We sell desk gadgets to gift shops, school coding clubs and hobbyists from an online catalogue.
They ask for a palm-sized companion robot with a screen for its face, ready to use out of the box.

1. It should look like a small standing figure, with a head and two legs. It shows moods, makes sounds that can be muted, and reacts to a pat, a nudge and a shake.
2. It includes a stopwatch that drifts by less than 1 second an hour.
3. It fits within 70 mm wide, 35 mm deep and 70 mm high, controls included, and weighs less than 65 g.
4. It stands unaided on a desk that slopes 5 degrees in any direction.
5. It runs for 5 hours with the screen lit and sound in use. It recharges within 4 hours through a standard USB-C port (mouth 8.34 x 2.56 mm), works while charging, and can be switched fully off.
6. It survives a 750 mm fall from a desk to a hard floor. It also takes a hard thumb press of 70 N on a button or the screen, and a 20 N push on the charging plug.
7. Children must not reach the battery without a tool. Our staff must be able to change it with an ordinary screwdriver.
8. It lives in dry rooms, sometimes on a sunny windowsill.
9. We expect to sell 150 a year at 50 dollars. Parts, materials and tooling together may cost us 25 dollars each, with all tooling written off over the first year's sales.

---

**What the brief fixes**

1. **Standing sets the balance.** With the centre of mass about 35 mm up, a 5 degree slope moves its line of action by 35 x tan 5° = 3.1 mm. The soles must reach further than that, front and rear, and heavy parts must balance over them.

2. **Five hours set the cell.** Screen, sound and controller take about 0.2 W, so the robot needs 1.0 Wh. A 3.7 V, 0.3 Ah pouch holds 1.11 Wh, or 5.5 hours. Doubling it would add some 7 g to a robot that weighs 59 g if printed solid, and would break the 65 g limit.

**A still figure with a live face**

3. **Nothing is driven.** A servo neck would add movement, but also starting current, cost and gears that must survive the fall. The brief asks for moods, and a screen gives those. I choose a 0.96 inch OLED, 128 x 64, because it lights only the pixels it draws. A backlit LCD lights its whole area.

4. **The head holds all the electronics but the sounder.** It is 60 x 40 x 31 mm on a body of 25 x 21.5 x 15.5 mm. The two are separate prints. In one piece, printed face down, the body's front would hang 6.75 mm above the bed and need support all over.

5. **The cell lies flat on the head's floor.** At 31.5 mm long with its protection board, it cannot fit in the body. Upright behind the main board it would sit about 8.4 mm further back and move the centre of mass back by 8.4 x 7.7 / 59 = 1.1 mm. The screen's lens, 1.1 g in front, takes back 1.1 x 15.2 / 59 = 0.3 mm. The slope leaves only 4 - 3.1 = 0.9 mm, so 0.1 mm would remain. Flat, slightly left and rearward, the cell balances the display and switches, and 0.6 mm remains.

**Screen, cell and main board in one stack**

6. **The display is held without glue.** Its board sits in a frame on four corner pads, and the glass hangs 0.3 mm behind a 1.2 mm window rim. A printed retainer fills the space back to the main board. Its two rails stop 0.2 mm behind the display, so the screws never clamp it, and foam takes up the play. A 1.5 mm polycarbonate lens covers the window, because a thumb that broke bare glass could be cut. It reaches past the glass's pocket on all sides, so that the 2 mm face carries it. On a strip 20 mm wide across the pocket, a 70 N press gives 70 x 19.9 / 4 / 7.5 = 46 MPa, against about 60 at yield. The lens then bends 0.9 mm, and the glass lies 1.5 mm behind it. But at the rim's lower edge the lens bends about 0.7 mm, and the rim has only 0.3 mm to go, so it can meet the glass first. The rails pass that share to the main board and its screws; whether the glass bears it must be worked out, or the gap deepened.

7. **The retainer also guards the pouch.** Its hood forms the cell's front stop, sides and roof, with 0.8 mm for swelling. Tape would be simpler, but would have to be peeled off a soft cell at every change.

8. **One main board replaces wired modules.** It carries charger, regulator, controller, accelerometer and sounder driver, which saves hand joints. It stands parallel to the face, so its USB-C socket is upright in the left wall. A watch crystal of 20 ppm times the stopwatch.

9. **USB feeds the robot directly.** A power path keeps the robot's current out of the 138 mA charge, so charging ends properly while the robot is in use.

10. **The plug's push goes into four 5 mm bosses.** At 10 mm high, two plain bosses taking all 20 N would see 10 N x 10 mm / 12 mm³ = 8 MPa across the layers, against 10 MPa allowed. There are four, and the left pair has gussets.

**Backing for the buttons**

11. **Two bare push switches and a slide switch need no caps.** Pressed singly or together, the buttons give three commands. All three switches sit on a small board, flush with the right wall.

12. **A sliding keeper backs the switch board.** Screws would need bosses in the board's way in. The board goes forward to two stops, then 6.4 mm sideways between two posts onto its seat, and the keeper slides into their grooves behind it. A 70 N press puts 49 N on the upper post. It bends the 1.8 mm wall outside the groove at a 2 mm lever, and pulls on it. Over 10 mm that is 49 x 2 / 5.4 + 49 / 18 = 21 MPa along the layers, which is all that I allow. The board itself bends at 255 N·mm / 4.3 mm³ = 59 MPa, which is low for FR4.

**Closing the head and joining the body**

13. **Two screws close the cover.** Printed snap hooks would open without a tool. The screws sit deep in tubes and pass through the main board into its bosses, 6.4 mm deep.

14. **Lugs and epoxy join the body.** Two lugs set it square and offer 4 x 42.5 = 170 mm² of side area for glue in shear. The sounder is sealed in below the head, which is the price of a joint without visible screws.

**Printing instead of moulding**

15. **The 25 dollar limit rules out moulds.** Even one at 3,000 dollars would add 20 dollars to each of 150 robots. Filament printing needs no tooling. I use PETG because screws form threads in it and it softens at about 80 °C. PLA softens near 60 °C, too low for a sunny sill and a charging cell.

**Making**

- Head shell: PETG, printed face down, so bosses and posts stand upright.
- Rear cover: PETG, printed with its back down.
- Body: PETG, printed upside down, without support.
- Retainer: PETG, printed on its front. Keeper: PETG, printed flat.
- Main board and switch board: etched FR4, 1.6 and 1.2 mm thick.
- Lens: polycarbonate, milled from clear sheet, with a ring of thin black double-sided tape.
- Five foam pads: laser-cut from self-adhesive sheet.
- Bought: display, switches, USB-C socket, cell, sounder, plugs with crimped leads, their sockets and the other board components, and four 2.2 x 10 mm tapping screws.

**Assembly and service**

1. Solder the boards, with the switches face down in a flat jig. Solder the leads to display, sounder and switch board, and stick in the foam. Stick the lens over the window.
2. Drop the sounder into the body, pass its plug through the head's floor, and glue the body on.
3. Put in the switch board, then its keeper.
4. Lay in the display and slide the retainer down the bosses, with the leads out at the top.
5. Lower the main board 2.15 mm to the right of its place, slide it left into the port, and drive two screws.
6. Slide in the cell. Connect the other three plugs, then the cell's.
7. Fit the cover and drive its two screws.

To change the cell, remove the two cover screws, lift off the cover, unplug the cell and draw it out by its rear edge. The display lies behind the main board and retainer.

**Check against the brief**

| Need | Verdict |
|---|---|
| Figure, moods, sound, reactions | Screen, sounder, buttons and accelerometer provide for them; the firmware, mute included, is to be tested; a light nudge topples the robot |
| Stopwatch, 1 s an hour | Crystal alone: 20 ppm x 3600 s = 0.07 s; about 0.2 s with the board at 60 °C; to be tested |
| 70 x 35 x 70 mm | Met: 63.5 x 32.5 x 61.5 mm, buttons and lens included |
| Under 65 g | First estimated at 48 g; calculated at 59 g if printed solid; to be weighed |
| 5 degree slope | Calculated to tip at about 6 degrees forward, 7 back and 10 sideways; to be tested |
| 5 hours | 5.5 hours calculated; little is left for ageing and the low-voltage cut-off, and a tenth lost uses it up, so the firmware must draw less than 0.2 W; to be tested |
| 4 hour charge, use while charging, off | About 3 hours estimated, to be tested; power path provides use while charging; slide switch cuts all but the charger |
| 750 mm fall | To be tested, lens included: 0.059 x 9.81 x 0.75 = 0.43 J |
| 70 N on button | 21 of 21 MPa calculated in the post's wall, so no margin: the 1.8 mm wall must be thickened, and the switch's own strength asked of its maker; to be tested |
| 70 N on screen | Lens 46 of about 60 MPa calculated, the glass's share not yet; to be tested. It keeps the thumb from glass that could cut it, so it must pass this press and the fall before release |
| 20 N on plug | Bosses about 8 of 10 MPa calculated if two take it all; to be tested |
| Battery access | Met: two cross-head screws, reached with a shank under 4.8 mm, then a plug |
| Dry, sunny sill | PETG chosen for it, but the cell, usually limited to 60 °C, governs; to be tested |
| 25 dollars | Not costed; served by prints without tooling, a single main board and no motors. Parts and materials must be priced for 150 before release |

The weak spots are the soles, only 8 mm long, and the side buttons. A 1.6 N press 45 mm up gives 72 N·mm, while the robot's weight resists with less than 4. The user must therefore pinch the head to press a button. A nudge on the face tips the robot back at 0.58 N x 4.3 mm / 41.5 mm = 0.06 N. Both points stay open: the soles must be longer, and the buyer must be asked whether holding the head is acceptable.

design.py (build123d, millimetres) builds the pieces and their assembly, and ends with product, the parts list, where each made piece names the folder of its shop programs. Its other words: bodies: what moves as one, the first standing still; joins: how the copies of a body hold; joints: a tree, each at 0 in the pose drawn; holds_by: the pair that keeps a setting, or hand, or load; stops: copies that meet at the end of a range; cables: drawn only; order: each copy with the way it comes from, and how far; show: about six seconds of the product at work; yearly: how many are made in a year; spec: the ratings, loads, sizes and flows of such a product. Part 1 of 2:

FILE: design.py
"""Pocket desk companion: a printed head with OLED eyes on a two-legged body. Nothing is driven; two buttons and a slide switch are worked by hand."""
import functools

from build123d import *


# ---- Body. It stands on z = 0, with its middle on x = y = 0
BODY_W, BODY_H, BODY_D = 25, 21.5, 15.5
BODY_EDGE = 3.75  # leaves soles 8 long
LEG_GAP = 0.6  # the notch ends in a round that the nozzle can follow
LEG_R = (BODY_W - LEG_GAP) / 4
CHEST_D, CHEST_Z = 3, 15.5
CHEST_WALL = 1.2
LUG_X, LUG_W, LUG_L, LUG_H = 8, 2.4, 11, 5  # two lugs under the head set the body square and load its glue in shear

# ---- Head. Its sizes count from its middle, which lies over the soles
HEAD_W, HEAD_H, HEAD_D = 60, 40, 31
HEAD_Z = BODY_H + HEAD_H / 2
CORNER_R, FRONT_R, REAR_R = 12, 7, 9
FACE_Y = -14.5
BACK_Y = FACE_Y + HEAD_D
SEAM_Y, SEAM_BREAK = 8.7, 0.2
WALL = 2
CROWN_W, CROWN_T = 20, 2.8  # the roof is thicker in its middle, where a hand bends it across the layers
FIT = 0.25  # a side, where pieces push into a print
ROOM = 0.3  # a side, round boards and glass
LEAD_IN = 0.3
INNER_X, INNER_Z, INNER_Y = HEAD_W / 2 - WALL, HEAD_H / 2 - WALL, FACE_Y + WALL
WINDOW_W, WINDOW_H, WINDOW_RIM = 24.7, 12.5, 1.2
LENS_W, LENS_H, LENS_T, LENS_R, LENS_BREAK = 30, 21.6, 1.5, 3, 0.5  # it reaches past the glass's pocket, and stays on the flat of the face
BUTTON_PITCH, BUTTON_Z = 7.4, 3.5
SLIDE_Z = -4.9
PORT_Y, PORT_L, PORT_W = 0.7, 9.5, 3.7  # port and switch holes are wider by 0.5 to 0.6, for the print's scatter

# ---- Rear cover: a lip, and two tubes whose screws go on through the main board into its bosses
LIP_T, LIP_L, LIP_ROOT, LIP_LEAD = 1.3, 3, 3.7, 0.6
TUBE_D, TUBE_BORE, TUBE_FOOT, TUBE_FOOT_D = 7.2, 4.8, 2, 5.2

# ---- 0.96 inch OLED module, 128 x 64; its sizes count from the middle of the lit area
OLED_W, OLED_T, OLED_Z = 27, 1.2, -2
OLED_HOLE_D, OLED_HOLE_PITCH = 2, 23
OLED_PIN_D, OLED_PIN_PITCH, OLED_PIN_Z = 1, 2.54, 10
GLASS_W, GLASS_H, GLASS_T, GLASS_TOP, GLASS_LEDGE = 26.7, 19.3, 1.7, 7.5, 4.3
POLARISER_T, SUBSTRATE_T = 0.2, 0.7  # the front sheet runs the whole height; polariser and rear cap end at the ledge
FLEX_W, FLEX_T, FLEX_NOTCH = 12, 0.15, 1.5
GLASS_Y = FACE_Y + WINDOW_RIM + ROOM  # the glass hangs clear of the rim
OLED_Y = GLASS_Y + GLASS_T
OLED_BACK_Y, OLED_LOW = OLED_Y + OLED_T, OLED_Z - OLED_W / 2
FRAME_T, FRAME_H, PAD_W, PAD_H = 1.2, 2.4, 6.5, 3.3  # the display's seat

# ---- USB Type-C receptacle (GCT USB4125, power only), to the USB-IF sizes
USB_W, USB_H, USB_L = 8.94, 3.16, 6.8
USB_MOUTH_W, USB_MOUTH_H, USB_MOUTH_L = 8.34, 2.56, 6.2
USB_TONGUE_W, USB_TONGUE_T, USB_TONGUE_L = 6.69, 0.7, 5.2
USB_LEG_PITCH, USB_LEGS = 8.64, (2.6, 6.4)  # the shell's legs: across, and back from the mouth
USB_SLOT_L, USB_SLOT_W = 1.2, 0.6
USB_RECESS, USB_OVERHANG = 0.15, 1.2  # a seated plug's body stands 0.45 off the mouth
USB_X = -HEAD_W / 2 + USB_RECESS

# ---- Main board, parallel to the face, parts to the rear
PCB_T, PCB_R = 1.6, 1
MAIN_TOP_Y = PORT_Y - USB_H / 2
MAIN_SEAT_Y = MAIN_TOP_Y - PCB_T
SCREW_D, SCREW_L, SCREW_HEAD_D, SCREW_HEAD_H, SCREW_HOLE = 2.2, 10, 4.2, 1.8, 2.7
SCREW_X, SCREW_Z, SCREW_LOW_Z, SCREW_EDGE = 16.5, 11.5, -5, 2.7  # the right pair stands above and below the switch board's way in
BOARD_SCREWS = [(-SCREW_X, SCREW_LOW_Z), (SCREW_X, SCREW_Z)]
COVER_SCREWS = [(-SCREW_X, SCREW_Z), (SCREW_X, -SCREW_Z)]
SCREWS = BOARD_SCREWS + COVER_SCREWS
MAIN_LEFT, MAIN_RIGHT, MAIN_LOW, MAIN_HIGH = USB_X + USB_OVERHANG, SCREW_X + SCREW_EDGE, -8, SCREW_Z + SCREW_EDGE
MAIN_NOSE_W, MAIN_NOSE_L = 13, 1
BOSS_D, PILOT_D, PILOT_L = 5, 1.75, 9.4
GUSSET_L, GUSSET_T = 6, 1.6

# ---- JST SH top-entry sockets and their plugs, 1 mm pitch
SH_PITCH, SH_W, SH_H, SH_MATED = 1, 2.9, 4.25, 6.3
SH_NOSE_W, SH_NOSE_L, SH_GRIP = 1.7, 3, 0.04
SOCKETS = {"display": (4, 0, 10.5, 180), "sounder": (2, 9, 10.5, 180), "switch": (5, 15.5, 3, -90), "cell": (3, -9, -4.5, 0)}  # ways, x, z, turn
PLUG_END_Y = MAIN_TOP_Y + SH_MATED
WIRE_D, WIRE_BEND = 0.7, 2.5  # 30 AWG

# ---- Tactile switch 6 x 6 x 7 and slide switch SS12D00, both 3.5 high: their steel faces lie flush with the wall
SWITCH_H = 3.5
TACT_W, TACT_H, TACT_COVER_T, TACT_TRAVEL = 6, 7, 0.3, 0.25
TACT_ROOT_D, TACT_TIP_D, TACT_RIVET_D, TACT_RIVET_H, TACT_RIVET_PITCH = 3.5, 3.2, 1.2, 0.5, 4.2
TACT_PIN_X, TACT_PIN_Y, TACT_HOLE = 4.5, 6.5, 1
SLIDE_L, SLIDE_W, SLIDE_FRAME_T, SLIDE_TRAVEL = 8.5, 3.7, 0.3, 2
LEVER_W, LEVER_L, LEVER_FOOT = 1.5, 3, 2.6
SLIDE_PIN_PITCH, SLIDE_HOLE = 2.5, 0.9
PIN_L = 2.2  # longer as sold, and clipped after soldering

# ---- Switch board, behind the right wall
SWITCH_T = 1.2
SWITCH_TOP_X = HEAD_W / 2 - SWITCH_H
SWITCH_BACK_X = SWITCH_TOP_X - SWITCH_T
SWITCH_FRONT, SWITCH_REAR, SWITCH_HALF = -10, 8, 9.5
LEAD_Y, LEAD_Z, LEAD_PITCH, LEAD_HOLE = -8.4, 2, 2, 0.8
BUTTONS = [(s * BUTTON_PITCH / 2, BUTTON_Z) for s in (-1, 1)]
LEAD_HOLES = [(LEAD_Y, LEAD_Z + (k - 2) * LEAD_PITCH) for k in range(5)]

# ---- It goes forward to a stop and sideways onto a seat, between two posts; its keeper then slides in behind it, in their grooves
SEAT_PLAY, SEAT_Z, STOP_X = 0.2, 8.2, 17.5
KEEPER_T, KEEPER_HALF, KEEPER_GAP = 1.8, 11.5, 15.8
KEEPER_FRONT, KEEPER_BAR, KEEPER_REAR = -10.8, 8.5, 12.3
KEEPER_NOSE, KEEPER_RAMP, KEEPER_TIP_T = 2.5, 2.5, 0.8
KEEPER_X = SWITCH_BACK_X - KEEPER_T
POST_WALL, POST_LEAD = 1.8, 0.6
POST_X, POST_Z, POST_GAP = KEEPER_X - POST_WALL, KEEPER_HALF + ROOM + POST_WALL, 2 * (SWITCH_HALF + ROOM)

# ---- Cell 602030, flat and over the soles. It slides into a pocket: the shell's shelf under it, the retainer's hood round it, the cover behind it
CELL_L, CELL_W, CELL_T, CELL_END_L, CELL_END_T = 27, 20, 6, 4.5, 3.6
CELL_X, CELL_Y = -2.7, 2.6
CELL_ROOM, CELL_SWELL = 0.5, 0.8
SHELF_H, GROOVE_W = 1.6, 3
CELL_Z = SHELF_H - INNER_Z
POUCH_LEFT, POCKET_RIGHT = CELL_X - CELL_L / 2 - CELL_ROOM, CELL_X + CELL_L / 2 + CELL_ROOM
POCKET_LEFT, POCKET_FRONT, POCKET_TOP = POUCH_LEFT - CELL_END_L, CELL_Y - CELL_W / 2, CELL_Z + CELL_T + CELL_SWELL
LEDGE_T, POCKET_R, POCKET_LEAD = 2, 2.5, 0.6

# ---- Retainer, shut in between display and main board: two rails back the display, four half collars ride on the bosses, a hood guards the cell
RETAINER_T, RETAINER_H, HOOD_L = 1.2, 7.4, 13
RETAINER_Y = MAIN_SEAT_Y - RETAINER_H  # 0.2 behind the display, so that the screws never clamp it
RAIL_X, RAIL_W = 10.5, 3
RELIEF_W, RELIEF_H = 14, 1.2  # for the display's flex and the sounder's leads
HOOD_LEFT, HOOD_RIGHT = POCKET_LEFT - RETAINER_T, POCKET_RIGHT + RETAINER_T

# ---- Foam pads, drawn free, keep display, cell and sounder from rattling
FOAM_L, FOAM_W, FOAM_T, FOAM_R, FOAM_GAP = 9, 3, 2, 0.5, 1.4
RAIL_FOAM_Z = 3  # between the collars
POCKET_REAR = CELL_Y + CELL_W / 2 + FOAM_GAP
CELL_FOAM_PITCH, CELL_FOAM_Z = 14, CELL_Z - ROOM + POCKET_R + FOAM_W / 2

# ---- Magnetic sounder 9 x 5.5 behind the chest hole
SOUNDER_D, SOUNDER_L, SOUNDER_PORT = 9, 5.5, 2
SOUNDER_PIN_D, SOUNDER_PIN_PITCH, SOUNDER_PIN_L = 0.6, 4, 3
SOUNDER_Y = CHEST_WALL - BODY_D / 2
PIN_SEAT_L, PIN_SEAT_DROP, PIN_ROOM_W, PIN_ROOM_L = 1.6, 0.3, 2.6, 2.2
PLUG_HOLE_W, PLUG_HOLE_L, PLUG_HOLE_Y = 6.5, 4.5, 0.8  # its plug passes up through the head's floor

STAND, HANG = (Align.CENTER, Align.CENTER, Align.MIN), (Align.CENTER, Align.CENTER, Align.MAX)
LEFT, RIGHT, FRONT, REAR, DOWN, UP = (-1, 0, 0), (1, 0, 0), (0, -1, 0), (0, 1, 0), (0, 0, -1), (0, 0, 1)


def across(y):
    """The plane parallel to the face at y: sketch in x and z; extrusions run forward."""
    return Plane.XZ.offset(-y)


@functools.cache
def head_form(inset):
    """The head as one solid, made smaller all round by inset."""
    with BuildPart() as form:
        with BuildSketch(across(BACK_Y - inset)) as outline:
            RectangleRounded(HEAD_W - 2 * inset, HEAD_H - 2 * inset, CORNER_R - inset)
        extrude(outline.sketch, amount=HEAD_D - 2 * inset)
        fillet(form.faces().sort_by(Axis.Y)[0].edges(), FRONT_R - inset)
        fillet(form.faces().sort_by(Axis.Y)[-1].edges(), REAR_R - inset)
    return form.part


def head_ring(y, outer, inner=None):
    """The head's outline at y, between two insets."""
    with BuildSketch(across(y)) as ring:
        RectangleRounded(HEAD_W - 2 * outer, HEAD_H - 2 * outer, CORNER_R - outer)
        if inner:
            RectangleRounded(HEAD_W - 2 * inner, HEAD_H - 2 * inner, CORNER_R - inner, mode=Mode.SUBTRACT)
    return ring.sketch


def side_profile(x, corners):
    """A polygon of (y, z) corners in the plane at x."""
    with BuildSketch(Plane.YZ.offset(x)) as profile:
        with BuildLine():
            Polyline(*corners, close=True)
        make_face()
    return profile.sketch


def lead_in(plane, width, height, size=LEAD_IN):
    """The chamfer at the mouth of a rectangular opening that runs in along the plane's z."""
    with BuildPart() as funnel:
        with BuildSketch(plane):
            Rectangle(width + 2 * size, height + 2 * size)
        with BuildSketch(plane.offset(size)):
            Rectangle(width, height)
        loft()
    return funnel.part


def block(x0, x1, y0, y1, z0, z1):
    with BuildPart() as box, Locations((x0, y0, z0)):
        Box(x1 - x0, y1 - y0, z1 - z0, align=Align.MIN)
    return box.part


def lug_corners(top, play):
    """Square at the rear and sloped at the front: it prints without support and fits one way only."""
    front, rear, low = -LUG_L / 2 - play, LUG_L / 2 + play, top - LUG_H - play
    return [(front, top), (rear, top), (rear, low), (front + LUG_H, low)]


def keeper_posts():
    """Above and below the switch board. They grow out of the wall, so that a press on a button comes back into it."""
    with BuildPart() as posts:
        with BuildSketch(across(SEAM_Y - ROOM)) as section:
            with Locations((POST_X, 0)):
                Rectangle(HEAD_W / 2 - POST_X, 2 * POST_Z, align=(Align.MIN, Align.CENTER))
            with Locations((SWITCH_TOP_X + SEAT_PLAY, 0)):
                Rectangle(HEAD_W, POST_GAP, align=(Align.MAX, Align.CENTER), mode=Mode.SUBTRACT)
                Rectangle(HEAD_W, 2 * SEAT_Z, mode=Mode.SUBTRACT)
            chamfer([v for v in section.vertices().group_by(Axis.X)[0] if abs(v.Y) < POST_Z - 1], POST_LEAD)
        extrude(amount=HEAD_D)
        for low, high in ((-POST_GAP / 2, 1 - SEAT_Z), (SEAT_Z - 1, POST_GAP / 2)):  # stops for the board's front edge
            add(block(STOP_X, HEAD_W / 2, FACE_Y, SWITCH_FRONT - FIT, low, high))
        add(head_form(WALL / 2), mode=Mode.INTERSECT)
        groove = Plane((KEEPER_X + (KEEPER_T + ROOM) / 2, SEAM_Y - ROOM, 0), RIGHT, FRONT)
        with BuildSketch(groove):
            Rectangle(KEEPER_T + ROOM, 2 * (KEEPER_HALF + ROOM))
            Rectangle(KEEPER_T + ROOM, 2 * SWITCH_HALF, mode=Mode.SUBTRACT)
        extrude(amount=SEAM_Y - KEEPER_FRONT, mode=Mode.SUBTRACT)
        add(lead_in(groove, KEEPER_T + ROOM, 2 * (KEEPER_HALF + ROOM)), mode=Mode.SUBTRACT)
    return posts.part


def make_head_shell():
    with BuildPart() as shell:
        add(head_form(0))
        add(head_form(WALL), mode=Mode.SUBTRACT)
        extrude(head_ring(SEAM_Y, WALL), amount=SEAM_Y, mode=Mode.SUBTRACT)
        split(bisect_by=across(SEAM_Y), keep=Keep.TOP)
        rim = shell.faces().sort_by(Axis.Y)[-1]
        chamfer(rim.outer_wire().edges(), SEAM_BREAK)
        chamfer(shell.faces().sort_by(Axis.Y)[-1].inner_wires()[0].edges(), LEAD_IN)

        # Crown
        with BuildSketch(across(SEAM_Y - LIP_L - ROOM)), Locations((0, HEAD_H / 2 - (CROWN_T + WALL / 2) / 2)):
            Rectangle(CROWN_W, CROWN_T - WALL / 2)
        add(extrude(amount=HEAD_D, mode=Mode.PRIVATE) & head_form(WALL / 2))

        # Display seat: a frame round its board, and a pad under each corner
        with BuildSketch(across(INNER_Y + FRAME_H)), Locations((0, OLED_Z)):
            Rectangle(OLED_W + 2 * (ROOM + FRAME_T), OLED_W + 2 * (ROOM + FRAME_T))
            Rectangle(OLED_W + 2 * ROOM, OLED_W + 2 * ROOM, mode=Mode.SUBTRACT)
        extrude(amount=FRAME_H)
        add(lead_in(across(INNER_Y + FRAME_H).shift_origin((0, INNER_Y + FRAME_H, OLED_Z)), OLED_W + 2 * ROOM, OLED_W + 2 * ROOM), mode=Mode.SUBTRACT)
        with BuildSketch(across(OLED_Y)), Locations((0, OLED_Z)):
            with GridLocations(OLED_W + 2 * ROOM - PAD_W, OLED_W + 2 * ROOM - PAD_H, 2, 2):
                Rectangle(PAD_W, PAD_H)
        extrude(amount=OLED_Y - INNER_Y)

        # Window, with a pocket behind it for the whole glass
        with BuildSketch(across(INNER_Y)), Locations((0, GLASS_TOP - GLASS_H / 2)):
            Rectangle(GLASS_W + 2 * ROOM, GLASS_H + 2 * ROOM)
        extrude(amount=WALL - WINDOW_RIM, mode=Mode.SUBTRACT)
        with BuildSketch(across(INNER_Y)):
            RectangleRounded(WINDOW_W, WINDOW_H, 0.3)
        extrude(amount=WALL, mode=Mode.SUBTRACT)

        # Bosses for the main board's screws, which form their own thread and stay tight in it; gussets on the left pair take the push and pull of the USB plug
        with BuildSketch(across(MAIN_SEAT_Y)), Locations(*SCREWS):
            Circle(BOSS_D / 2)
        extrude(amount=MAIN_SEAT_Y - INNER_Y + 0.2)
        chamfer(shell.edges().filter_by(GeomType.CIRCLE).filter_by_position(Axis.Y, MAIN_SEAT_Y - 0.01, MAIN_SEAT_Y + 0.01), LEAD_IN)
        for x, z in (at for at in SCREWS if at[0] < 0):
            with BuildSketch(Plane.XY.offset(z)):
                with BuildLine():
                    Polyline((x, INNER_Y), (x, MAIN_SEAT_Y - 1), (x - BOSS_D / 2, MAIN_SEAT_Y - 1), (x - BOSS_D / 2 - GUSSET_L, INNER_Y), close=True)
                make_face()
            extrude(amount=GUSSET_T / 2, both=True)
        with Locations(across(MAIN_SEAT_Y)), Locations(*SCREWS):
            Cylinder(PILOT_D / 2, PILOT_L, align=STAND, mode=Mode.SUBTRACT)
            Cone(PILOT_D / 2 + LEAD_IN, PILOT_D / 2, LEAD_IN, align=STAND, mode=Mode.SUBTRACT)

        # Left wall: the upright port, and a groove for the main board's nose
        with BuildSketch(Plane.YZ.offset(-INNER_X)), Locations((PORT_Y, 0)):
            Rectangle(PORT_W, PORT_L)
        extrude(amount=-WALL, mode=Mode.SUBTRACT)
        with BuildSketch(Plane.YZ.offset(-INNER_X)), Locations((MAIN_TOP_Y - PCB_T / 2, 0)):
            Rectangle(PCB_T + 2 * ROOM, MAIN_NOSE_W + 2 * ROOM)
        extrude(amount=MAIN_LEFT - ROOM + INNER_X, mode=Mode.SUBTRACT)
        for y, width, height in ((PORT_Y, PORT_W, PORT_L), (MAIN_TOP_Y - PCB_T / 2, PCB_T + 2 * ROOM, MAIN_NOSE_W + 2 * ROOM)):
            add(lead_in(Plane((-INNER_X, y, 0), (0, 1, 0), (-1, 0, 0)), width, height), mode=Mode.SUBTRACT)

        # Right wall: the switch board's seat between two grooved posts, two button holes and the slide switch's slot
        add(keeper_posts())
        for y, z, width, height in (*[(*at, TACT_W, TACT_W) for at in BUTTONS], (0, SLIDE_Z, SLIDE_L, SLIDE_W)):
            mouth = Plane((INNER_X, y, z), (0, 1, 0), (1, 0, 0))
            with BuildSketch(mouth):
                Rectangle(width + 2 * FIT, height + 2 * FIT)
            extrude(amount=WALL, mode=Mode.SUBTRACT)
            add(lead_in(mouth, width + 2 * FIT, height + 2 * FIT), mode=Mode.SUBTRACT)

        # Floor: a shelf that carries the cell and stiffens the floor over the body, a hole and a groove for the sounder's leads, and the body's lugs
        rear = SEAM_Y - LEAD_IN
        shelf = [(INNER_Y + 1, CELL_Z), (rear - SHELF_H, CELL_Z), (rear, -INNER_Z), (rear, -INNER_Z - WALL / 2), (INNER_Y + 1, -INNER_Z - WALL / 2)]
        add(extrude(side_profile(CELL_X, shelf), amount=CELL_L / 2 + CELL_ROOM, both=True, mode=Mode.PRIVATE) & head_form(WALL / 4))
        add(block(-GROOVE_W / 2, GROOVE_W / 2, INNER_Y + FRAME_H, PLUG_HOLE_Y, -INNER_Z, CELL_Z), mode=Mode.SUBTRACT)
        with BuildSketch(Plane.XY.offset(CELL_Z)), Locations((0, PLUG_HOLE_Y)):
            RectangleRounded(PLUG_HOLE_W, PLUG_HOLE_L, 1)
        extrude(amount=-SHELF_H - WALL, mode=Mode.SUBTRACT)
        for side in (-1, 1):
            extrude(side_profile(side * LUG_X, lug_corners(-HEAD_H / 2, 0)), amount=LUG_W / 2, both=True)
    return shell.part


def cover_lip():
    """A lip on a thickened rim. Both are left out beside the switch board's posts and under the pouch; at each end of the shelf they carry the floor in a fall on the feet."""
    with BuildPart() as lip:
        extrude(head_ring(SEAM_Y, WALL - SEAM_BREAK, WALL + FIT + LIP_T), amount=-LIP_ROOT)
        extrude(head_ring(SEAM_Y, WALL + FIT, WALL + FIT + LIP_T), amount=LIP_L)
        chamfer(lip.faces().sort_by(Axis.Y)[0].outer_wire().edges(), LIP_LEAD)
        add(block(POST_X - 1, HEAD_W, 0, BACK_Y, -POST_Z - 1, POST_Z + 1), mode=Mode.SUBTRACT)
        add(block(POUCH_LEFT - 1, POCKET_RIGHT + 1, 0, BACK_Y, -HEAD_H, POCKET_TOP), mode=Mode.SUBTRACT)
    return lip.part


def make_rear_cover():
    with BuildPart() as cover:
        add(head_form(0))
        add(head_form(WALL), mode=Mode.SUBTRACT)
        split(bisect_by=across(SEAM_Y), keep=Keep.BOTTOM)
        chamfer(cover.faces().sort_by(Axis.Y)[0].outer_wire().edges(), SEAM_BREAK)
        add(cover_lip())

        # The back is thicker, and flat inside: it carries the tubes and the cell's foam pads. A ledge reaches over the pouch
        add(block(-HEAD_W, HEAD_W, POCKET_REAR, BACK_Y, -HEAD_H, HEAD_H) & head_form(WALL / 2))
        add(block(POUCH_LEFT, POCKET_RIGHT, SEAM_Y, POCKET_REAR, POCKET_TOP, POCKET_TOP + LEDGE_T))
        with BuildSketch(Plane.YZ.offset(POUCH_LEFT)) as pocket:
            with BuildLine():
                Polyline((SEAM_Y, CELL_Z - ROOM), (POCKET_REAR, CELL_Z - ROOM), (POCKET_REAR, POCKET_TOP), (SEAM_Y + POCKET_LEAD, POCKET_TOP), (SEAM_Y, POCKET_TOP + POCKET_LEAD), close=True)
            make_face()
            fillet(pocket.vertices().group_by(Axis.X)[-1].sort_by(Axis.Y)[0], POCKET_R)
        extrude(amount=POCKET_RIGHT - POUCH_LEFT, dir=RIGHT, mode=Mode.SUBTRACT)

        # Screw tubes, open at the back; their feet land on the main board as the seam shuts
        with Locations(across(MAIN_TOP_Y)), Locations(*COVER_SCREWS):
            Cone(TUBE_D / 2, TUBE_FOOT_D / 2, TUBE_FOOT, align=HANG)
            Cylinder(SCREW_HOLE / 2, TUBE_FOOT, align=HANG, mode=Mode.SUBTRACT)
        with BuildSketch(across(MAIN_TOP_Y + TUBE_FOOT)), Locations(*COVER_SCREWS):
            Circle(TUBE_D / 2)
        add(extrude(amount=-HEAD_D, mode=Mode.PRIVATE) & head_form(WALL / 2))
        with Locations(across(MAIN_TOP_Y + TUBE_FOOT)), Locations(*COVER_SCREWS):
            Cylinder(TUBE_BORE / 2, HEAD_D, align=HANG, mode=Mode.SUBTRACT)
    return cover.part


def make_retainer():
    """A U, open at the top for the leads. Foam in its rails holds the display on its pads; what a press on the lens passes on to the display comes through the rails to the board's screws."""
    with BuildPart() as retainer:
        with BuildSketch(across(RETAINER_Y)):
            with Locations(*SCREWS):
                Circle(BOSS_D / 2 + FIT + RETAINER_T)
            Rectangle(2 * SCREW_X, HEAD_H, mode=Mode.INTERSECT)
            with Locations((0, OLED_LOW)), GridLocations(2 * RAIL_X + RAIL_W, 0, 2, 1):
                Rectangle(RAIL_W, OLED_W, align=(Align.CENTER, Align.MIN))
            with Locations((-SCREW_X, POCKET_TOP)):  # a web from the lower left collar to the hood
                Rectangle(SCREW_X - RAIL_X, SCREW_LOW_Z - POCKET_TOP, align=Align.MIN)
        extrude(amount=-RETAINER_H)
        add(block(HOOD_LEFT, HOOD_RIGHT, RETAINER_Y, RETAINER_Y + HOOD_L, OLED_LOW, POCKET_TOP + RETAINER_T))
        with Locations(across(RETAINER_Y)), Locations(*SCREWS):
            Cylinder(BOSS_D / 2 + FIT, RETAINER_H, align=HANG, mode=Mode.SUBTRACT)
            Cone(BOSS_D / 2 + FIT, BOSS_D / 2 + FIT + LEAD_IN, LEAD_IN, align=HANG, mode=Mode.SUBTRACT)

        # The cell's pocket, open below and to the rear; its front wall is the stop
        add(block(POCKET_LEFT, POCKET_RIGHT, POCKET_FRONT, BACK_Y, OLED_LOW, POCKET_TOP), mode=Mode.SUBTRACT)
        mouth = Plane(((POCKET_LEFT + POCKET_RIGHT) / 2, RETAINER_Y + HOOD_L, POCKET_TOP - CELL_T), RIGHT, FRONT)
        add(lead_in(mouth, POCKET_RIGHT - POCKET_LEFT, 2 * CELL_T, POCKET_LEAD), mode=Mode.SUBTRACT)

        # Relief behind the display's flex, and a seat for a foam pad in each rail
        with BuildSketch(Plane.XY.offset(OLED_LOW)), Locations((0, RETAINER_Y)):
            Trapezoid(RELIEF_W, RELIEF_H, 45, align=(Align.CENTER, Align.MIN))
        extrude(amount=POCKET_TOP + RETAINER_T - OLED_LOW, mode=Mode.SUBTRACT)
        with BuildSketch(across(OLED_BACK_Y + FOAM_GAP)), Locations((0, RAIL_FOAM_Z)):
            Rectangle(2 * (RAIL_X + RAIL_W), FOAM_L + 2 * FIT)
        extrude(amount=FOAM_GAP, mode=Mode.SUBTRACT)
    return retainer.part


def trough(x, y, length, width, low):
    """A round-bottomed slot in the body, open at the top, from y rearward."""
    with BuildPart() as slot:
        with BuildSketch(across(y)), Locations((x, low + width / 2)):
            Circle(width / 2)
            Rectangle(width, BODY_H, align=(Align.CENTER, Align.MIN))
        extrude(amount=-length)
    return slot.part


def make_body():
    with BuildPart() as body:
        with BuildSketch(Plane.XZ):
            with BuildLine():
                Polyline((-BODY_W / 2, LEG_R), (-BODY_W / 2, BODY_H), (BODY_W / 2, BODY_H), (BODY_W / 2, LEG_R))
                ThreePointArc((BODY_W / 2, LEG_R), (BODY_W / 2 - LEG_R, 0), (LEG_GAP / 2, LEG_R))
                ThreePointArc((LEG_GAP / 2, LEG_R), (0, LEG_R + LEG_GAP / 2), (-LEG_GAP / 2, LEG_R))
                ThreePointArc((-LEG_GAP / 2, LEG_R), (LEG_R - BODY_W / 2, 0), (-BODY_W / 2, LEG_R))
            make_face()
        extrude(amount=BODY_D / 2, both=True)
        fillet([e for e in body.faces().filter_by(Axis.Y).edges() if e.center().Z < BODY_H - 1], BODY_EDGE)

        # The sounder drops into a cradle from above, before the head goes on; a seat under each pin keeps them level and apart, with room behind it for the solder
        add(trough(0, SOUNDER_Y, SOUNDER_L + FIT, SOUNDER_D + 2 * FIT, CHEST_Z - SOUNDER_D / 2), mode=Mode.SUBTRACT)
        for x in (-SOUNDER_PIN_PITCH / 2, SOUNDER_PIN_PITCH / 2):
            add(trough(x, SOUNDER_Y + SOUNDER_L, PIN_SEAT_L, PIN_ROOM_W, CHEST_Z - PIN_SEAT_DROP), mode=Mode.SUBTRACT)
            add(trough(x, SOUNDER_Y + SOUNDER_L + PIN_SEAT_L, PIN_ROOM_L, PIN_ROOM_W, CHEST_Z - PIN_ROOM_W / 2), mode=Mode.SUBTRACT)
        with Locations(across(SOUNDER_Y)), Locations((0, CHEST_Z)):
            Cylinder(CHEST_D / 2, CHEST_WALL, align=STAND, mode=Mode.SUBTRACT)
        for side in (-1, 1):
            extrude(side_profile(side * LUG_X, lug_corners(BODY_H, FIT)), amount=LUG_W / 2 + FIT, both=True, mode=Mode.SUBTRACT)
        chamfer([e for mouth in body.faces().sort_by(Axis.Z)[-1].inner_wires() for e in mouth.edges()], LEAD_IN)
    return body.part


def main_board_corners():
    """The outline in the head's x and z: a nose on the left carries the USB socket into the wall, and an ear reaches down beside the cell."""
    nose, neck, ear = MAIN_NOSE_W / 2, MAIN_LEFT + MAIN_NOSE_L, SCREW_X - SCREW_EDGE
    return [(MAIN_RIGHT, -MAIN_HIGH), (MAIN_RIGHT, MAIN_HIGH), (neck + MAIN_HIGH - nose, MAIN_HIGH), (neck, nose), (MAIN_LEFT, nose),
            (MAIN_LEFT, -nose), (neck, -nose), (neck - MAIN_LOW - nose, MAIN_LOW), (ear, MAIN_LOW), (ear, -MAIN_HIGH)]


def make_main_board():
    """Seen on its parts' side: y runs down the head."""
    with BuildPart() as board:
        with BuildSketch() as outline:
            with BuildLine():
                Polyline(*[(x, -z) for x, z in main_board_corners()], close=True)
            make_face()
            fillet(outline.vertices().filter_by_position(Axis.X, 0, MAIN_RIGHT + 1), PCB_R)
            with Locations(*[(x, -z) for x, z in SCREWS]):
                Circle(SCREW_HOLE / 2, mode=Mode.SUBTRACT)
            with Locations(*[(USB_X + back, s * USB_LEG_PITCH / 2) for back in USB_LEGS for s in (-1, 1)]):
                SlotOverall(USB_SLOT_L, USB_SLOT_W, mode=Mode.SUBTRACT)
        extrude(amount=PCB_T, dir=(0, 0, 1))
    return board.part


def make_switch_board():
    """Seen on its switches' side: x runs to the rear, y up."""
    with BuildPart() as board:
        with BuildSketch():
            with Locations(((SWITCH_FRONT + SWITCH_REAR) / 2, 0)):
                RectangleRounded(SWITCH_REAR - SWITCH_FRONT, 2 * SWITCH_HALF, PCB_R)
            with Locations(*BUTTONS), GridLocations(TACT_PIN_X, TACT_PIN_Y, 2, 2):
                Circle(TACT_HOLE / 2, mode=Mode.SUBTRACT)
            with Locations((0, SLIDE_Z)), GridLocations(SLIDE_PIN_PITCH, 0, 3, 1):
                Circle(SLIDE_HOLE / 2, mode=Mode.SUBTRACT)
            with Locations(*LEAD_HOLES):
                Circle(LEAD_HOLE / 2, mode=Mode.SUBTRACT)
        extrude(amount=SWITCH_T)
    return board.part


def make_switch_keeper():
    """A flat fork: its prongs bear on the switch board's margins, clear of the pins, and the cover shuts it in. x runs to the rear, y up."""
    with BuildPart() as keeper:
        with BuildSketch() as outline:
            with Locations((KEEPER_FRONT, 0)):
                Rectangle(KEEPER_REAR - KEEPER_FRONT, 2 * KEEPER_HALF, align=(Align.MIN, Align.CENTER))
            chamfer(outline.vertices().group_by(Axis.X)[0], POST_LEAD)
            fillet(outline.vertices().group_by(Axis.X)[-1], 1.5)
            with Locations((KEEPER_BAR, 0)):
                RectangleRounded(HEAD_D, KEEPER_GAP, 2.5, align=(Align.MAX, Align.CENTER), mode=Mode.SUBTRACT)
        extrude(amount=KEEPER_T)

        # Two noses find the grooves first; behind them a ramp on each prong lifts the board toward its seat
        ramp = KEEPER_FRONT + KEEPER_NOSE
        with BuildSketch(Plane.XZ):
            with BuildLine():
                Polyline((KEEPER_FRONT, 0), (ramp, 0), (ramp, KEEPER_TIP_T), (ramp + KEEPER_RAMP, KEEPER_T), (KEEPER_FRONT, KEEPER_T), close=True)
            make_face()
        extrude(amount=POST_GAP / 2, both=True, mode=Mode.SUBTRACT)
    return keeper.part


def make_lens():
    """Clear, and stuck on the face over the window; its front edge is broken all round."""
    with BuildPart() as lens:
        with BuildSketch():
            RectangleRounded(LENS_W, LENS_H, LENS_R)
        extrude(amount=LENS_T)
        chamfer(lens.faces().sort_by(Axis.Z)[-1].edges(), LENS_BREAK)
    return lens.part


def make_foam_pad():
    with BuildPart() as pad:
        with BuildSketch():
            RectangleRounded(FOAM_L, FOAM_W, FOAM_R)
        extrude(amount=FOAM_T)
    return pad.part


# ---------------------------------------------------------------- Bought units

def make_display_board():
    """The module's origin is the middle of the lit area, on the board's front."""
    with BuildPart() as board:
        with BuildSketch(across(OLED_T)):
            with Locations((0, OLED_Z)):
                RectangleRounded(OLED_W, OLED_W, 0.5)
                with GridLocations(OLED_HOLE_PITCH, OLED_HOLE_PITCH, 2, 2):
                    Circle(OLED_HOLE_D / 2, mode=Mode.SUBTRACT)
            with Locations((0, OLED_LOW)):
                Rectangle(FLEX_W + 2, 2 * FLEX_NOTCH, mode=Mode.SUBTRACT)
            with Locations((0, OLED_PIN_Z)), GridLocations(OLED_PIN_PITCH, 0, 4, 1):
                Circle(OLED_PIN_D / 2, mode=Mode.SUBTRACT)
        extrude(amount=OLED_T)
        with BuildSketch(across(OLED_T)):  # regulator, capacitors and resistors on its back
            with Locations((8, 4)):
                Rectangle(2.9, 1.6)
            with GridLocations(2.4, 0, 8, 1):
                Rectangle(0.8, 1.6)
        extrude(amount=-0.9)
    return board.part


def make_display_glass():
    with BuildPart() as glass:
        with BuildSketch(across(0)), Locations((0, GLASS_TOP - GLASS_H / 2)):
            Rectangle(GLASS_W, GLASS_H)
        extrude(amount=GLASS_T)
        for y, depth in ((0, GLASS_T - POLARISER_T - SUBSTRATE_T), (POLARISER_T - GLASS_T, POLARISER_T)):  # the ledge: driver and flex lie on its rear
            with BuildSketch(across(y)), Locations((0, GLASS_TOP - GLASS_H + GLASS_LEDGE / 2)):
                Rectangle(GLASS_W, GLASS_LEDGE)
            extrude(amount=depth, mode=Mode.SUBTRACT)
    return glass.part


def make_display_flex():
    """It runs from the rear of the glass's ledge round the notch to the board's back."""
    t = FLEX_T
    ledge, edge, notch = POLARISER_T + SUBSTRATE_T - GLASS_T, GLASS_TOP - GLASS_H, OLED_LOW + FLEX_NOTCH
    inner = [(ledge + t, edge + 2), (ledge + t, edge), (-t, notch - t), (OLED_T, notch - t), (OLED_T, notch + 7)]
    outer = [(OLED_T + t, notch + 7), (OLED_T + t, notch - 2 * t), (-2 * t, notch - 2 * t), (ledge, edge), (ledge, edge + 2)]
    with BuildPart() as flex:
        extrude(side_profile(0, inner + outer), amount=FLEX_W / 2, both=True)
    return flex.part


def make_usb_shell():
    """It stands on z = 0 with its mouth at x = 0, open to -x."""
    # Its six solder tails are left off
    with BuildPart() as shell:
        with BuildSketch(Plane.YZ), Locations((0, USB_H / 2)):
            RectangleRounded(USB_W, USB_H, 1.4)
            RectangleRounded(USB_MOUTH_W, USB_MOUTH_H, 1.1, mode=Mode.SUBTRACT)
        extrude(amount=USB_L)
        with Locations(*[(back, s * USB_LEG_PITCH / 2, -PCB_T) for back in USB_LEGS for s in (-1, 1)]):
            Box(0.8, 0.3, PCB_T + USB_H / 2, align=STAND)
    return shell.part


def make_usb_tongue():
    with BuildPart() as tongue:
        with BuildSketch(Plane.YZ.offset(USB_L)), Locations((0, USB_H / 2)):
            RectangleRounded(USB_MOUTH_W, USB_MOUTH_H, 1.1)
        extrude(amount=USB_MOUTH_L - USB_L)
        with Locations((USB_MOUTH_L - USB_TONGUE_L / 2, 0, USB_H / 2)):
            Box(USB_TONGUE_L, USB_TONGUE_W, USB_TONGUE_T)
    return tongue.part


def sh_nose(ways, grip):
    """The section that plug and socket share; two ribs on one side key it."""
    with BuildSketch(Plane.XY.offset(SH_H)) as nose:
        Rectangle(ways * SH_PITCH + 0.8 + grip, SH_NOSE_W + grip)
        with Locations((0, SH_NOSE_W / 2)), GridLocations(ways * SH_PITCH + 0.3, 0, 2, 1):
            Rectangle(0.5, 0.6)
    return nose.sketch


def sh_socket(ways):
    # Its contacts and the two soldered hold-down tabs are left off
    with BuildPart() as socket:
        Box(ways * SH_PITCH + 2, SH_W, SH_H, align=STAND)
        extrude(sh_nose(ways, 0), amount=-SH_NOSE_L, mode=Mode.SUBTRACT)
        with Locations((0, -SH_W / 2, 0)), GridLocations(SH_PITCH, 0, ways, 1):  # solder tails
            Box(0.2, 1.4, 0.2, align=STAND)
    return socket.part


def sh_plug(ways):
    with BuildPart() as plug:
        extrude(sh_nose(ways, SH_GRIP), amount=-SH_NOSE_L)
        with Locations((0, 0, SH_H)):
            Box(ways * SH_PITCH + 2, SH_W - 0.1, SH_MATED - SH_H, align=STAND)
    return plug.part


def make_display_socket():
    return sh_socket(SOCKETS["display"][0])


def make_display_plug():
    return sh_plug(SOCKETS["display"][0])


def make_sounder_socket():
    return sh_socket(SOCKETS["sounder"][0])


def make_sounder_plug():
    return sh_plug(SOCKETS["sounder"][0])


def make_switch_socket():
    return sh_socket(SOCKETS["switch"][0])


def make_switch_plug():
    return sh_plug(SOCKETS["switch"][0])


def make_cell_socket():
    return sh_socket(SOCKETS["cell"][0])


def make_cell_plug():
    return sh_plug(SOCKETS["cell"][0])


def make_button_base():
    top = SWITCH_H - TACT_COVER_T
    with BuildPart() as base:
        Box(TACT_W, TACT_W, top, align=STAND)
        with Locations((0, 0, top)), GridLocations(TACT_RIVET_PITCH, TACT_RIVET_PITCH, 2, 2):  # the pegs that rivet the cover on
            Cylinder(TACT_RIVET_D / 2, TACT_COVER_T + TACT_RIVET_H, align=STAND)
        fillet(base.faces().group_by(Axis.Z)[-1].edges(), 0.3)
        with Locations((0, 0, top - 0.8 - TACT_TRAVEL)):
            Cylinder(TACT_ROOT_D / 2 + 0.4, 0.8 + TACT_TRAVEL, align=STAND, mode=Mode.SUBTRACT)
        with Locations((0, 0, -PIN_L)), GridLocations(TACT_PIN_X, TACT_PIN_Y, 2, 2):
            Box(0.7, 0.3, PIN_L + 1, align=STAND)
        with Locations((0, 0, 1)), GridLocations(TACT_PIN_X, 0, 2, 1):
            Box(0.7, TACT_PIN_Y + 0.3, 0.3, align=STAND)
    return base.part


def make_button_cover():
    with BuildPart() as cover:
        with BuildSketch(Plane.XY.offset(SWITCH_H)):
            RectangleRounded(TACT_W, TACT_W, 0.3)
            Circle(TACT_ROOT_D / 2 + 0.05, mode=Mode.SUBTRACT)
            with GridLocations(TACT_RIVET_PITCH, TACT_RIVET_PITCH, 2, 2):
                Circle(TACT_RIVET_D / 2, mode=Mode.SUBTRACT)
        extrude(amount=-TACT_COVER_T)
    return cover.part


def make_button_plunger():
    """Its flange lies under the cover; the switch's dome presses it there."""
    top = SWITCH_H - TACT_COVER_T
    with BuildPart() as plunger:
        with Locations((0, 0, top - 0.8)):
            Cylinder(TACT_ROOT_D / 2 + 0.35, 0.8, align=STAND)
        with Locations((0, 0, top)):
            Cone(TACT_ROOT_D / 2, TACT_TIP_D / 2, TACT_H - top, align=STAND)
        fillet(plunger.faces().sort_by(Axis.Z)[-1].edges(), 0.3)
    return plunger.part


def make_slide_frame():
    t = SLIDE_FRAME_T
    with BuildPart() as frame:
        with Locations((0, 0, 0.8)):
            Box(SLIDE_L, SLIDE_W, SWITCH_H - 0.8, align=STAND)
            Box(SLIDE_L - 2 * t, SLIDE_W - 2 * t, SWITCH_H - 0.8 - t, align=STAND, mode=Mode.SUBTRACT)
        with Locations((0, 0, SWITCH_H)):
            Box(LEVER_FOOT + SLIDE_TRAVEL, LEVER_W + 0.3, 1, mode=Mode.SUBTRACT)
    return frame.part


def make_slide_base():
    t = SLIDE_FRAME_T
    with BuildPart() as base:
        Box(SLIDE_L - 2 * t, SLIDE_W - 2 * t, SWITCH_H - 1.5, align=STAND)
        with Locations((0, 0, -PIN_L)), GridLocations(SLIDE_PIN_PITCH, 0, 3, 1):
            Box(0.6, 0.4, PIN_L, align=STAND)
    return base.part


def make_slide_lever():
    """Drawn switched on, at the +x end of its travel."""
    with BuildPart() as lever:
        with Locations((SLIDE_TRAVEL / 2, 0, SWITCH_H - 1.5)):
            Box(LEVER_W, LEVER_W, 1.5 + LEVER_L, align=STAND)
            chamfer(lever.faces().sort_by(Axis.Z)[-1].edges(), 0.25)
            Box(LEVER_FOOT, LEVER_W + 0.2, 1.6, align=STAND)
            Box(LEVER_FOOT + 1, SLIDE_W - 2 * SLIDE_FRAME_T - 0.1, 1.45 - SLIDE_FRAME_T, align=STAND)
    return lever.part


def make_cell_pouch():
    with BuildPart() as pouch:
        Box(CELL_L, CELL_W, CELL_T, align=STAND)
        fillet(pouch.edges().filter_by(Axis.X), 0.3 * CELL_T)
        fillet(pouch.faces().sort_by(Axis.X)[-1].edges(), 0.7)
    return pouch.part


def make_cell_protection():
    with BuildPart() as protection:
        with Locations((-(CELL_L + CELL_END_L) / 2, 0, CELL_T / 2)):
            Box(CELL_END_L, CELL_W - 1.5, CELL_END_T)
        fillet(protection.faces().sort_by(Axis.X)[0].edges(), 0.5)
    return protection.part


def make_sounder():
    """Its face lies on y = 0, its pins to the rear."""
    with BuildPart() as sounder:
        with BuildSketch(across(0)):
            Circle(SOUNDER_D / 2)
        extrude(amount=-SOUNDER_L)
        chamfer(sounder.edges().filter_by(GeomType.CIRCLE), 0.3)
        with BuildSketch(across(0)):
            Circle(SOUNDER_PORT / 2)
        extrude(amount=-1.5, mode=Mode.SUBTRACT)
        with BuildSketch(across(SOUNDER_L)), GridLocations(SOUNDER_PIN_PITCH, 0, 2, 1):
            Circle(SOUNDER_PIN_D / 2)
        extrude(amount=-SOUNDER_PIN_L)
    return sounder.part


def make_board_screw():
    with BuildPart() as screw:
        with BuildSketch(Plane.XZ):
            with BuildLine():
                Polyline((0, -SCREW_L), (0.2, -SCREW_L), (SCREW_D / 2, 1.8 - SCREW_L), (SCREW_D / 2, 0), (SCREW_HEAD_D / 2, 0), (SCREW_HEAD_D / 2, 1), (1.4, SCREW_HEAD_H), (0, SCREW_HEAD_H), close=True)
            make_face()
        revolve(axis=Axis.Z)
        with Locations((0, 0, SCREW_HEAD_H)):  # cross recess
            Box(2, 0.5, 2, mode=Mode.SUBTRACT)
            Box(0.5, 2, 2, mode=Mode.SUBTRACT)
    return screw.part


# ---------------------------------------------------------------- Places and leads

HEAD = Location((0, 0, HEAD_Z))
DISPLAY = Location((0, OLED_Y, HEAD_Z))
CELL = Location((CELL_X, CELL_Y, HEAD_Z + CELL_Z))
FOAM_PADS = [Plane((0, SOUNDER_Y + FOAM_W / 2 + 1, BODY_H), RIGHT, DOWN),  # under the head, on the sounder
             *[Plane((s * (RAIL_X + RAIL_W / 2), OLED_BACK_Y + FOAM_GAP, HEAD_Z + RAIL_FOAM_Z), UP, FRONT) for s in (-1, 1)],  # in the retainer, against the display
             *[Plane((CELL_X + s * CELL_FOAM_PITCH / 2, POCKET_REAR, HEAD_Z + CELL_FOAM_Z), RIGHT, FRONT) for s in (-1, 1)]]  # in the cover, against the cell


def on_main_board(x, z, turn=0, lift=0):
    return Location((x, MAIN_TOP_Y + lift, HEAD_Z + z), (-90, 0, 0)) * Location((0, 0, 0), (0, 0, turn))


def at_socket(name):
    return on_main_board(*SOCKETS[name][1:])


def on_switch_board(y, z, lift=0):
    return Location(Plane.YZ.offset(SWITCH_TOP_X + lift)) * Location((y, HEAD_Z + z, 0))


LOOP_Y = PLUG_END_Y + 0.5  # the leads leave their plugs straight, then loop over
OVER_Z = MAIN_HIGH + 1.3  # they pass between the main board and the roof


def lead(colour, *stations):
    """One wire through (x, y, z, direction) stations, in the head's coordinates."""
    return {"d": WIRE_D, "finish": f"{colour} plastic", "through": [["frame", [x, y, HEAD_Z + z], list(way)] for x, y, z, way in stations]}


def over_the_top(x, z):
    """From a plug at the main board's top edge, round that edge to the board's front."""
    r = (OVER_Z - z) / 2
    return [(x, PLUG_END_Y, z, REAR), (x, LOOP_Y, z, REAR), (x, LOOP_Y + r, z + r, UP), (x, LOOP_Y, OVER_Z, FRONT), (x, MAIN_SEAT_Y + 1, OVER_Z, FRONT)]


def display_lead(k, colour):
    _, x, z, _ = SOCKETS["display"]
    return lead(colour, *over_the_top(x + (k - 1.5) * SH_PITCH, z), ((k - 1.5) * OLED_PIN_PITCH, OLED_BACK_Y, OLED_PIN_Z, FRONT))


def sounder_lead(side, colour):
    _, x, z, _ = SOCKETS["sounder"]
    x, pair, floor = x + side * SH_PITCH / 2, side * 0.8, SHELF_H / 2 - INNER_Z
    gap_y, pin_y = OLED_BACK_Y + 0.8, SOUNDER_Y + SOUNDER_L + SOUNDER_PIN_L - 0.6  # in the retainer's relief; on the sounder's pins
    return lead(colour, *over_the_top(x, z), (x, MAIN_SEAT_Y - 3, OVER_Z - 4, DOWN), (pair, gap_y, POCKET_TOP + 2, DOWN), (pair, gap_y, floor + WIRE_BEND, DOWN), (pair, gap_y + WIRE_BEND, floor, REAR),
                (pair, pin_y - WIRE_BEND, floor, REAR), (side * SOUNDER_PIN_PITCH / 2, pin_y, floor - 2 * WIRE_BEND + 1, DOWN), (side * SOUNDER_PIN_PITCH / 2, pin_y, CHEST_Z - HEAD_Z + SOUNDER_PIN_D / 2, DOWN))


def switch_lead(k, colour):
    _, x, z, _ = SOCKETS["switch"]
    z, (hole_y, hole_z) = z + (k - 2) * SH_PITCH, LEAD_HOLES[k]
    down = (MAIN_RIGHT + KEEPER_X) / 2  # between the main board's edge and the keeper
    r, bend = (down - x) / 2, SWITCH_BACK_X - down
    return lead(colour, (x, PLUG_END_Y, z, REAR), (x, LOOP_Y, z, REAR), (x + r, LOOP_Y + r, z, RIGHT), (down, LOOP_Y, z, FRONT), (down, hole_y + bend, hole_z, FRONT), (SWITCH_BACK_X, hole_y, hole_z, RIGHT))


def cell_lead(k, colour):
    _, x, z, _ = SOCKETS["cell"]
    x, end, mid, r = x - (k - 1) * SH_PITCH, POCKET_LEFT + CELL_ROOM, CELL_Z + CELL_T / 2, WIRE_BEND + (2 - k) * SH_PITCH
    y, bow = LOOP_Y + r, (z - mid) / 2  # it reaches the cell's end behind the hood
    return lead(colour, (x, PLUG_END_Y, z, REAR), (x, LOOP_Y, z, REAR), (x - r, y, z, LEFT), (end, y, z, LEFT), (end - bow, y, z - bow, DOWN), (end, y, mid, RIGHT))

if __name__ == "__main__":
    button = make_button_base(), make_button_cover(), make_button_plunger()
    screw, pad = make_board_screw(), make_foam_pad()
    assembly = Compound(children=[
        HEAD * make_head_shell(),  # Head shell-1
        HEAD * make_rear_cover(),  # Rear cover-1
        Location(Plane((0, FACE_Y, HEAD_Z + OLED_Z), RIGHT, FRONT)) * make_lens(),  # Lens-1
        Location() * make_body(),  # Body-1
        Location((0, SOUNDER_Y, CHEST_Z)) * make_sounder(),  # Sounder-1
        DISPLAY * make_display_board(),  # Display module-1
        DISPLAY * make_display_glass(),  # Display glass-1
        DISPLAY * make_display_flex(),  # Display flex-1
        HEAD * make_retainer(),  # Retainer-1
        on_switch_board(0, 0, -SWITCH_T) * make_switch_board(),  # Switch board-1
        on_switch_board(0, 0, -SWITCH_T - KEEPER_T) * make_switch_keeper(),  # Switch keeper-1
        *[on_switch_board(*at) * button[0] for at in BUTTONS],  # Button base
        *[on_switch_board(*at) * button[1] for at in BUTTONS],  # Button cover
        *[on_switch_board(*at) * button[2] for at in BUTTONS],  # Button plunger
        on_switch_board(0, SLIDE_Z) * make_slide_base(),  # Slide switch base-1
        on_switch_board(0, SLIDE_Z) * make_slide_frame(),  # Slide switch frame-1
        on_switch_board(0, SLIDE_Z) * make_slide_lever(),  # Slide switch lever-1
        Location((0, MAIN_SEAT_Y, HEAD_Z), (-90, 0, 0)) * make_main_board(),  # Main board-1
        on_main_board(USB_X, 0) * make_usb_shell(),  # USB socket shell-1
        on_main_board(USB_X, 0) * make_usb_tongue(),  # USB socket tongue-1
        at_socket("display") * make_display_socket(),  # Display socket-1
        at_socket("sounder") * make_sounder_socket(),  # Sounder socket-1
        at_socket("switch") * make_switch_socket(),  # Switch socket-1
        at_socket("cell") * make_cell_socket(),  # Cell socket-1
        at_socket("display") * make_display_plug(),  # Display plug-1
        at_socket("sounder") * make_sounder_plug(),  # Sounder plug-1
        at_socket("switch") * make_switch_plug(),  # Switch plug-1
        at_socket("cell") * make_cell_plug(),  # Cell plug-1
        *[on_main_board(*at) * screw for at in BOARD_SCREWS],  # Board screw
        *[on_main_board(*at, lift=TUBE_FOOT) * screw for at in COVER_SCREWS],  # Cover screw
        *[Location(place) * pad for place in FOAM_PADS],  # Foam pad
        CELL * make_cell_pouch(),  # Cell-1
        CELL * make_cell_protection(),  # Cell protection-1
    ])

OLED = "OLED display module 0.96 inch, 128 x 64, blue, SSD1306, I2C, 3.3 V 20 mA"
TACT = "tactile switch 6 x 6 x 7, through-hole, 1.6 N, 12 V 50 mA"
SLIDE = "slide switch SS12D00G3, changeover, 50 V 0.5 A"
USB = "USB-C receptacle GCT USB4125, 6 pins, 5 V 3 A"
LIPO = "lithium polymer pouch cell 602030, 3.7 V, 0.3 Ah, with protection board and 10 k thermistor"
LINKS = [name.capitalize() for name in SOCKETS]

product = {
    "name": "Desk companion robot with OLED display",
    "yearly": 150,
    "pieces": {
        # PETG, because screws form their threads in it and the shell holds a charging cell
        "Head shell": {"folder": "head_shell", "material": "PETG", "finish": "#f4f1ea plastic"},
        "Rear cover": {"folder": "rear_cover", "material": "PETG", "finish": "#f4f1ea plastic"},
        "Body": {"folder": "body", "material": "PETG", "finish": "#f4f1ea plastic"},
        "Main board": {"folder": "main_board", "material": "FR4", "finish": "green"},
        "Switch board": {"folder": "switch_board", "material": "FR4", "finish": "green"},
        "Switch keeper": {"folder": "switch_keeper", "material": "PETG", "finish": "#f4f1ea plastic"},
        "Retainer": {"folder": "retainer", "material": "PETG", "finish": "#f4f1ea plastic"},
        "Foam pad": {"folder": "foam_pad", "material": "foam", "finish": "black foam"},
        "Lens": {"folder": "lens", "material": "polycarbonate", "finish": "clear plastic"},
        "Display module": {"bought": OLED, "material": "FR4", "finish": "#1c4fa0 plastic", "grams": 1.8},
        "Display glass": {"bought": OLED, "material": "glass", "finish": "#06206e paint", "grams": 1.7},
        "Display flex": {"bought": OLED, "material": "polyimide", "finish": "#b8731a plastic", "grams": 0.05},
        "Sounder": {"bought": "magnetic buzzer, passive, 9 x 5.5, 3 V, 42 ohm", "material": "PBT", "finish": "black plastic", "grams": 0.7},
        "Button base": {"bought": TACT, "material": "pa6", "finish": "black plastic", "grams": 0.18},
        "Button cover": {"bought": TACT, "material": "stainless steel", "finish": "stainless steel", "grams": 0.06},
        "Button plunger": {"bought": TACT, "material": "pom", "finish": "#2b2d31 plastic", "grams": 0.06},
        "Slide switch base": {"bought": SLIDE, "material": "phenolic laminate", "finish": "#4a2c18 plastic", "grams": 0.1},
        "Slide switch frame": {"bought": SLIDE, "material": "zinc steel", "finish": "zinc steel", "grams": 0.14},
        "Slide switch lever": {"bought": SLIDE, "material": "pom", "finish": "black plastic", "grams": 0.04},
        "USB socket shell": {"bought": USB, "material": "stainless steel", "finish": "stainless steel", "grams": 0.4},
        "USB socket tongue": {"bought": USB, "material": "pa6", "finish": "black plastic", "grams": 0.1},
        **{f"{name.capitalize()} socket": {"bought": f"JST SH socket BM0{ways}B-SRSS-TB, {ways} pins, 1 A", "material": "pa6", "finish": "#e6dcc3 plastic", "grams": 0.1} for name, (ways, *_) in SOCKETS.items()},
        # The cell comes with its plug crimped on; the other three lead sets are bought crimped. A plug's grams include its leads
        **{f"{name.capitalize()} plug": {"bought": f"JST SH plug SHR-0{ways}V-S-B, with {ways} crimped leads of 30 AWG, 1 A", "material": "PBT", "finish": "white plastic", "grams": round(0.03 + 0.04 * ways, 2)} for name, (ways, *_) in SOCKETS.items()},
        "Board screw": {"bought": f"TAPPING {SCREW_D}x{SCREW_L}"},
        "Cover screw": {"bought": f"TAPPING {SCREW_D}x{SCREW_L}"},
        "Cell": {"bought": LIPO, "material": "foil pouch, lithium polymer", "finish": "silver foil", "grams": 7.2},
        "Cell protection": {"bought": LIPO, "material": "circuit board under polyimide tape", "finish": "yellow tape", "grams": 0.5},
    },
    "bodies": {"frame": ["Head shell-1"], "front button": ["Button plunger-1"], "rear button": ["Button plunger-2"], "power lever": ["Slide switch lever-1"]},
    "joins": [
        ["Body-1", "Head shell-1", "glue"],  # epoxy, on the lugs and the body's top
        ["Lens-1", "Head shell-1", "glue"],  # a ring of thin double-sided tape, not drawn
        *[[f"Foam pad-{k}", copy, "glue"] for k, copy in enumerate(("Head shell-1", "Retainer-1", "Retainer-1", "Rear cover-1", "Rear cover-1"), 1)],  # self-adhesive
        *[[copy, "Switch board-1", "solder"] for copy in ("Button base-1", "Button base-2", "Slide switch base-1")],
        ["USB socket shell-1", "Main board-1", "solder"],
        ["USB socket tongue-1", "USB socket shell-1", "crimp"],  # as sold
        ["Cell protection-1", "Cell-1", "glue"],  # as sold, it is spot-welded to the cell's tabs and taped down
        *[[f"{name} socket-1", "Main board-1", "solder"] for name in LINKS],
        *[[f"{name} plug-1", f"{name} socket-1", "press"] for name in LINKS],
    ],
    # Inside the bought switches, a dome returns each plunger, and the sprung contact holds the lever where it is set
    "joints": [
        *[{"name": name, "type": "slide", "on": "frame", "moves": name, "at": [SWITCH_TOP_X + TACT_H, y, HEAD_Z + z], "axis": [-1, 0, 0], "range": [0, TACT_TRAVEL]}
          for name, (y, z) in zip(("front button", "rear button"), BUTTONS)],
        {"name": "power", "type": "slide", "on": "frame", "moves": "power lever", "at": [HEAD_W / 2, SLIDE_TRAVEL / 2, HEAD_Z + SLIDE_Z], "axis": [0, -1, 0], "range": [0, SLIDE_TRAVEL],
         "holds_by": ["Slide switch lever-1", "Slide switch base-1"]},
    ],
    "stops": [
        *[{"joint": name, "at": at, "between": [f"Button plunger-{k}", f"{stop}-{k}"]}
          for k, name in ((1, "front button"), (2, "rear button")) for at, stop in ((0, "Button cover"), (TACT_TRAVEL, "Button base"))],
        *[{"joint": "power", "at": at, "between": ["Slide switch lever-1", "Slide switch frame-1"]} for at in (0, SLIDE_TRAVEL)],
    ],
    # Rails
    #   VBUS  5 V, 0.22 A: USB-C socket J1 to the charger U1 (BQ21040, 138 mA), and through the Schottky diode D3 to VSYS
    #   VBAT  3.0 to 4.2 V, 0.14 A: cell, with its protection and thermistor, by three leads to socket BT1 and through the resettable fuse F1 (0.35 A)
    #   VSYS  4.7 V from VBUS, or else VBAT through the P-channel switch Q2, which VBUS shuts off. On USB the robot takes nothing
    #         from cell or charger, so the charge ends at 14 mA, after about 3 hours, whether the switch is on or off
    #   VSW   VSYS behind the slide switch, 0.1 A at most: out and back on the switch leads, J3; the switch stops all but the charger.
    #         The controller reads it through a divider, and puts the robot to sleep below 3.4 V
    #   +3V3  regulator U2, 30 mA, and 80 mA at the sounder's peaks: controller U3 (STM32G031), accelerometer U4 (LIS3DH, on the main board), display and sounder
    # Loads and inputs
    #   Display: ground, 3.3 V, clock and data by four leads from J4
    #   Sounder: 3.3 V through 22 ohm and transistor Q1 (50 mA peak), with a flywheel diode, by two leads from J5, in the groove under the cell and down through the floor
    #   Buttons: two inputs with pull-ups and a common ground, on the switch leads
    #   Stopwatch: the controller counts the watch crystal Y1 (32.768 kHz, 20 ppm) on the main board
    # Each set of leads has a keyed plug at the main board. At display, sounder and switch board the ends are soldered, and a bead of hot-melt relieves them; solder and beads are not drawn
    "cables": [
        *[display_lead(k, colour) for k, colour in enumerate(("black", "red", "yellow", "blue"))],
        *[sounder_lead(side, colour) for side, colour in ((-1, "black"), (1, "red"))],
        *[switch_lead(k, colour) for k, colour in enumerate(("red", "orange", "black", "green", "white"))],
        *[cell_lead(k, colour) for k, colour in enumerate(("yellow", "black", "red"))],
    ],
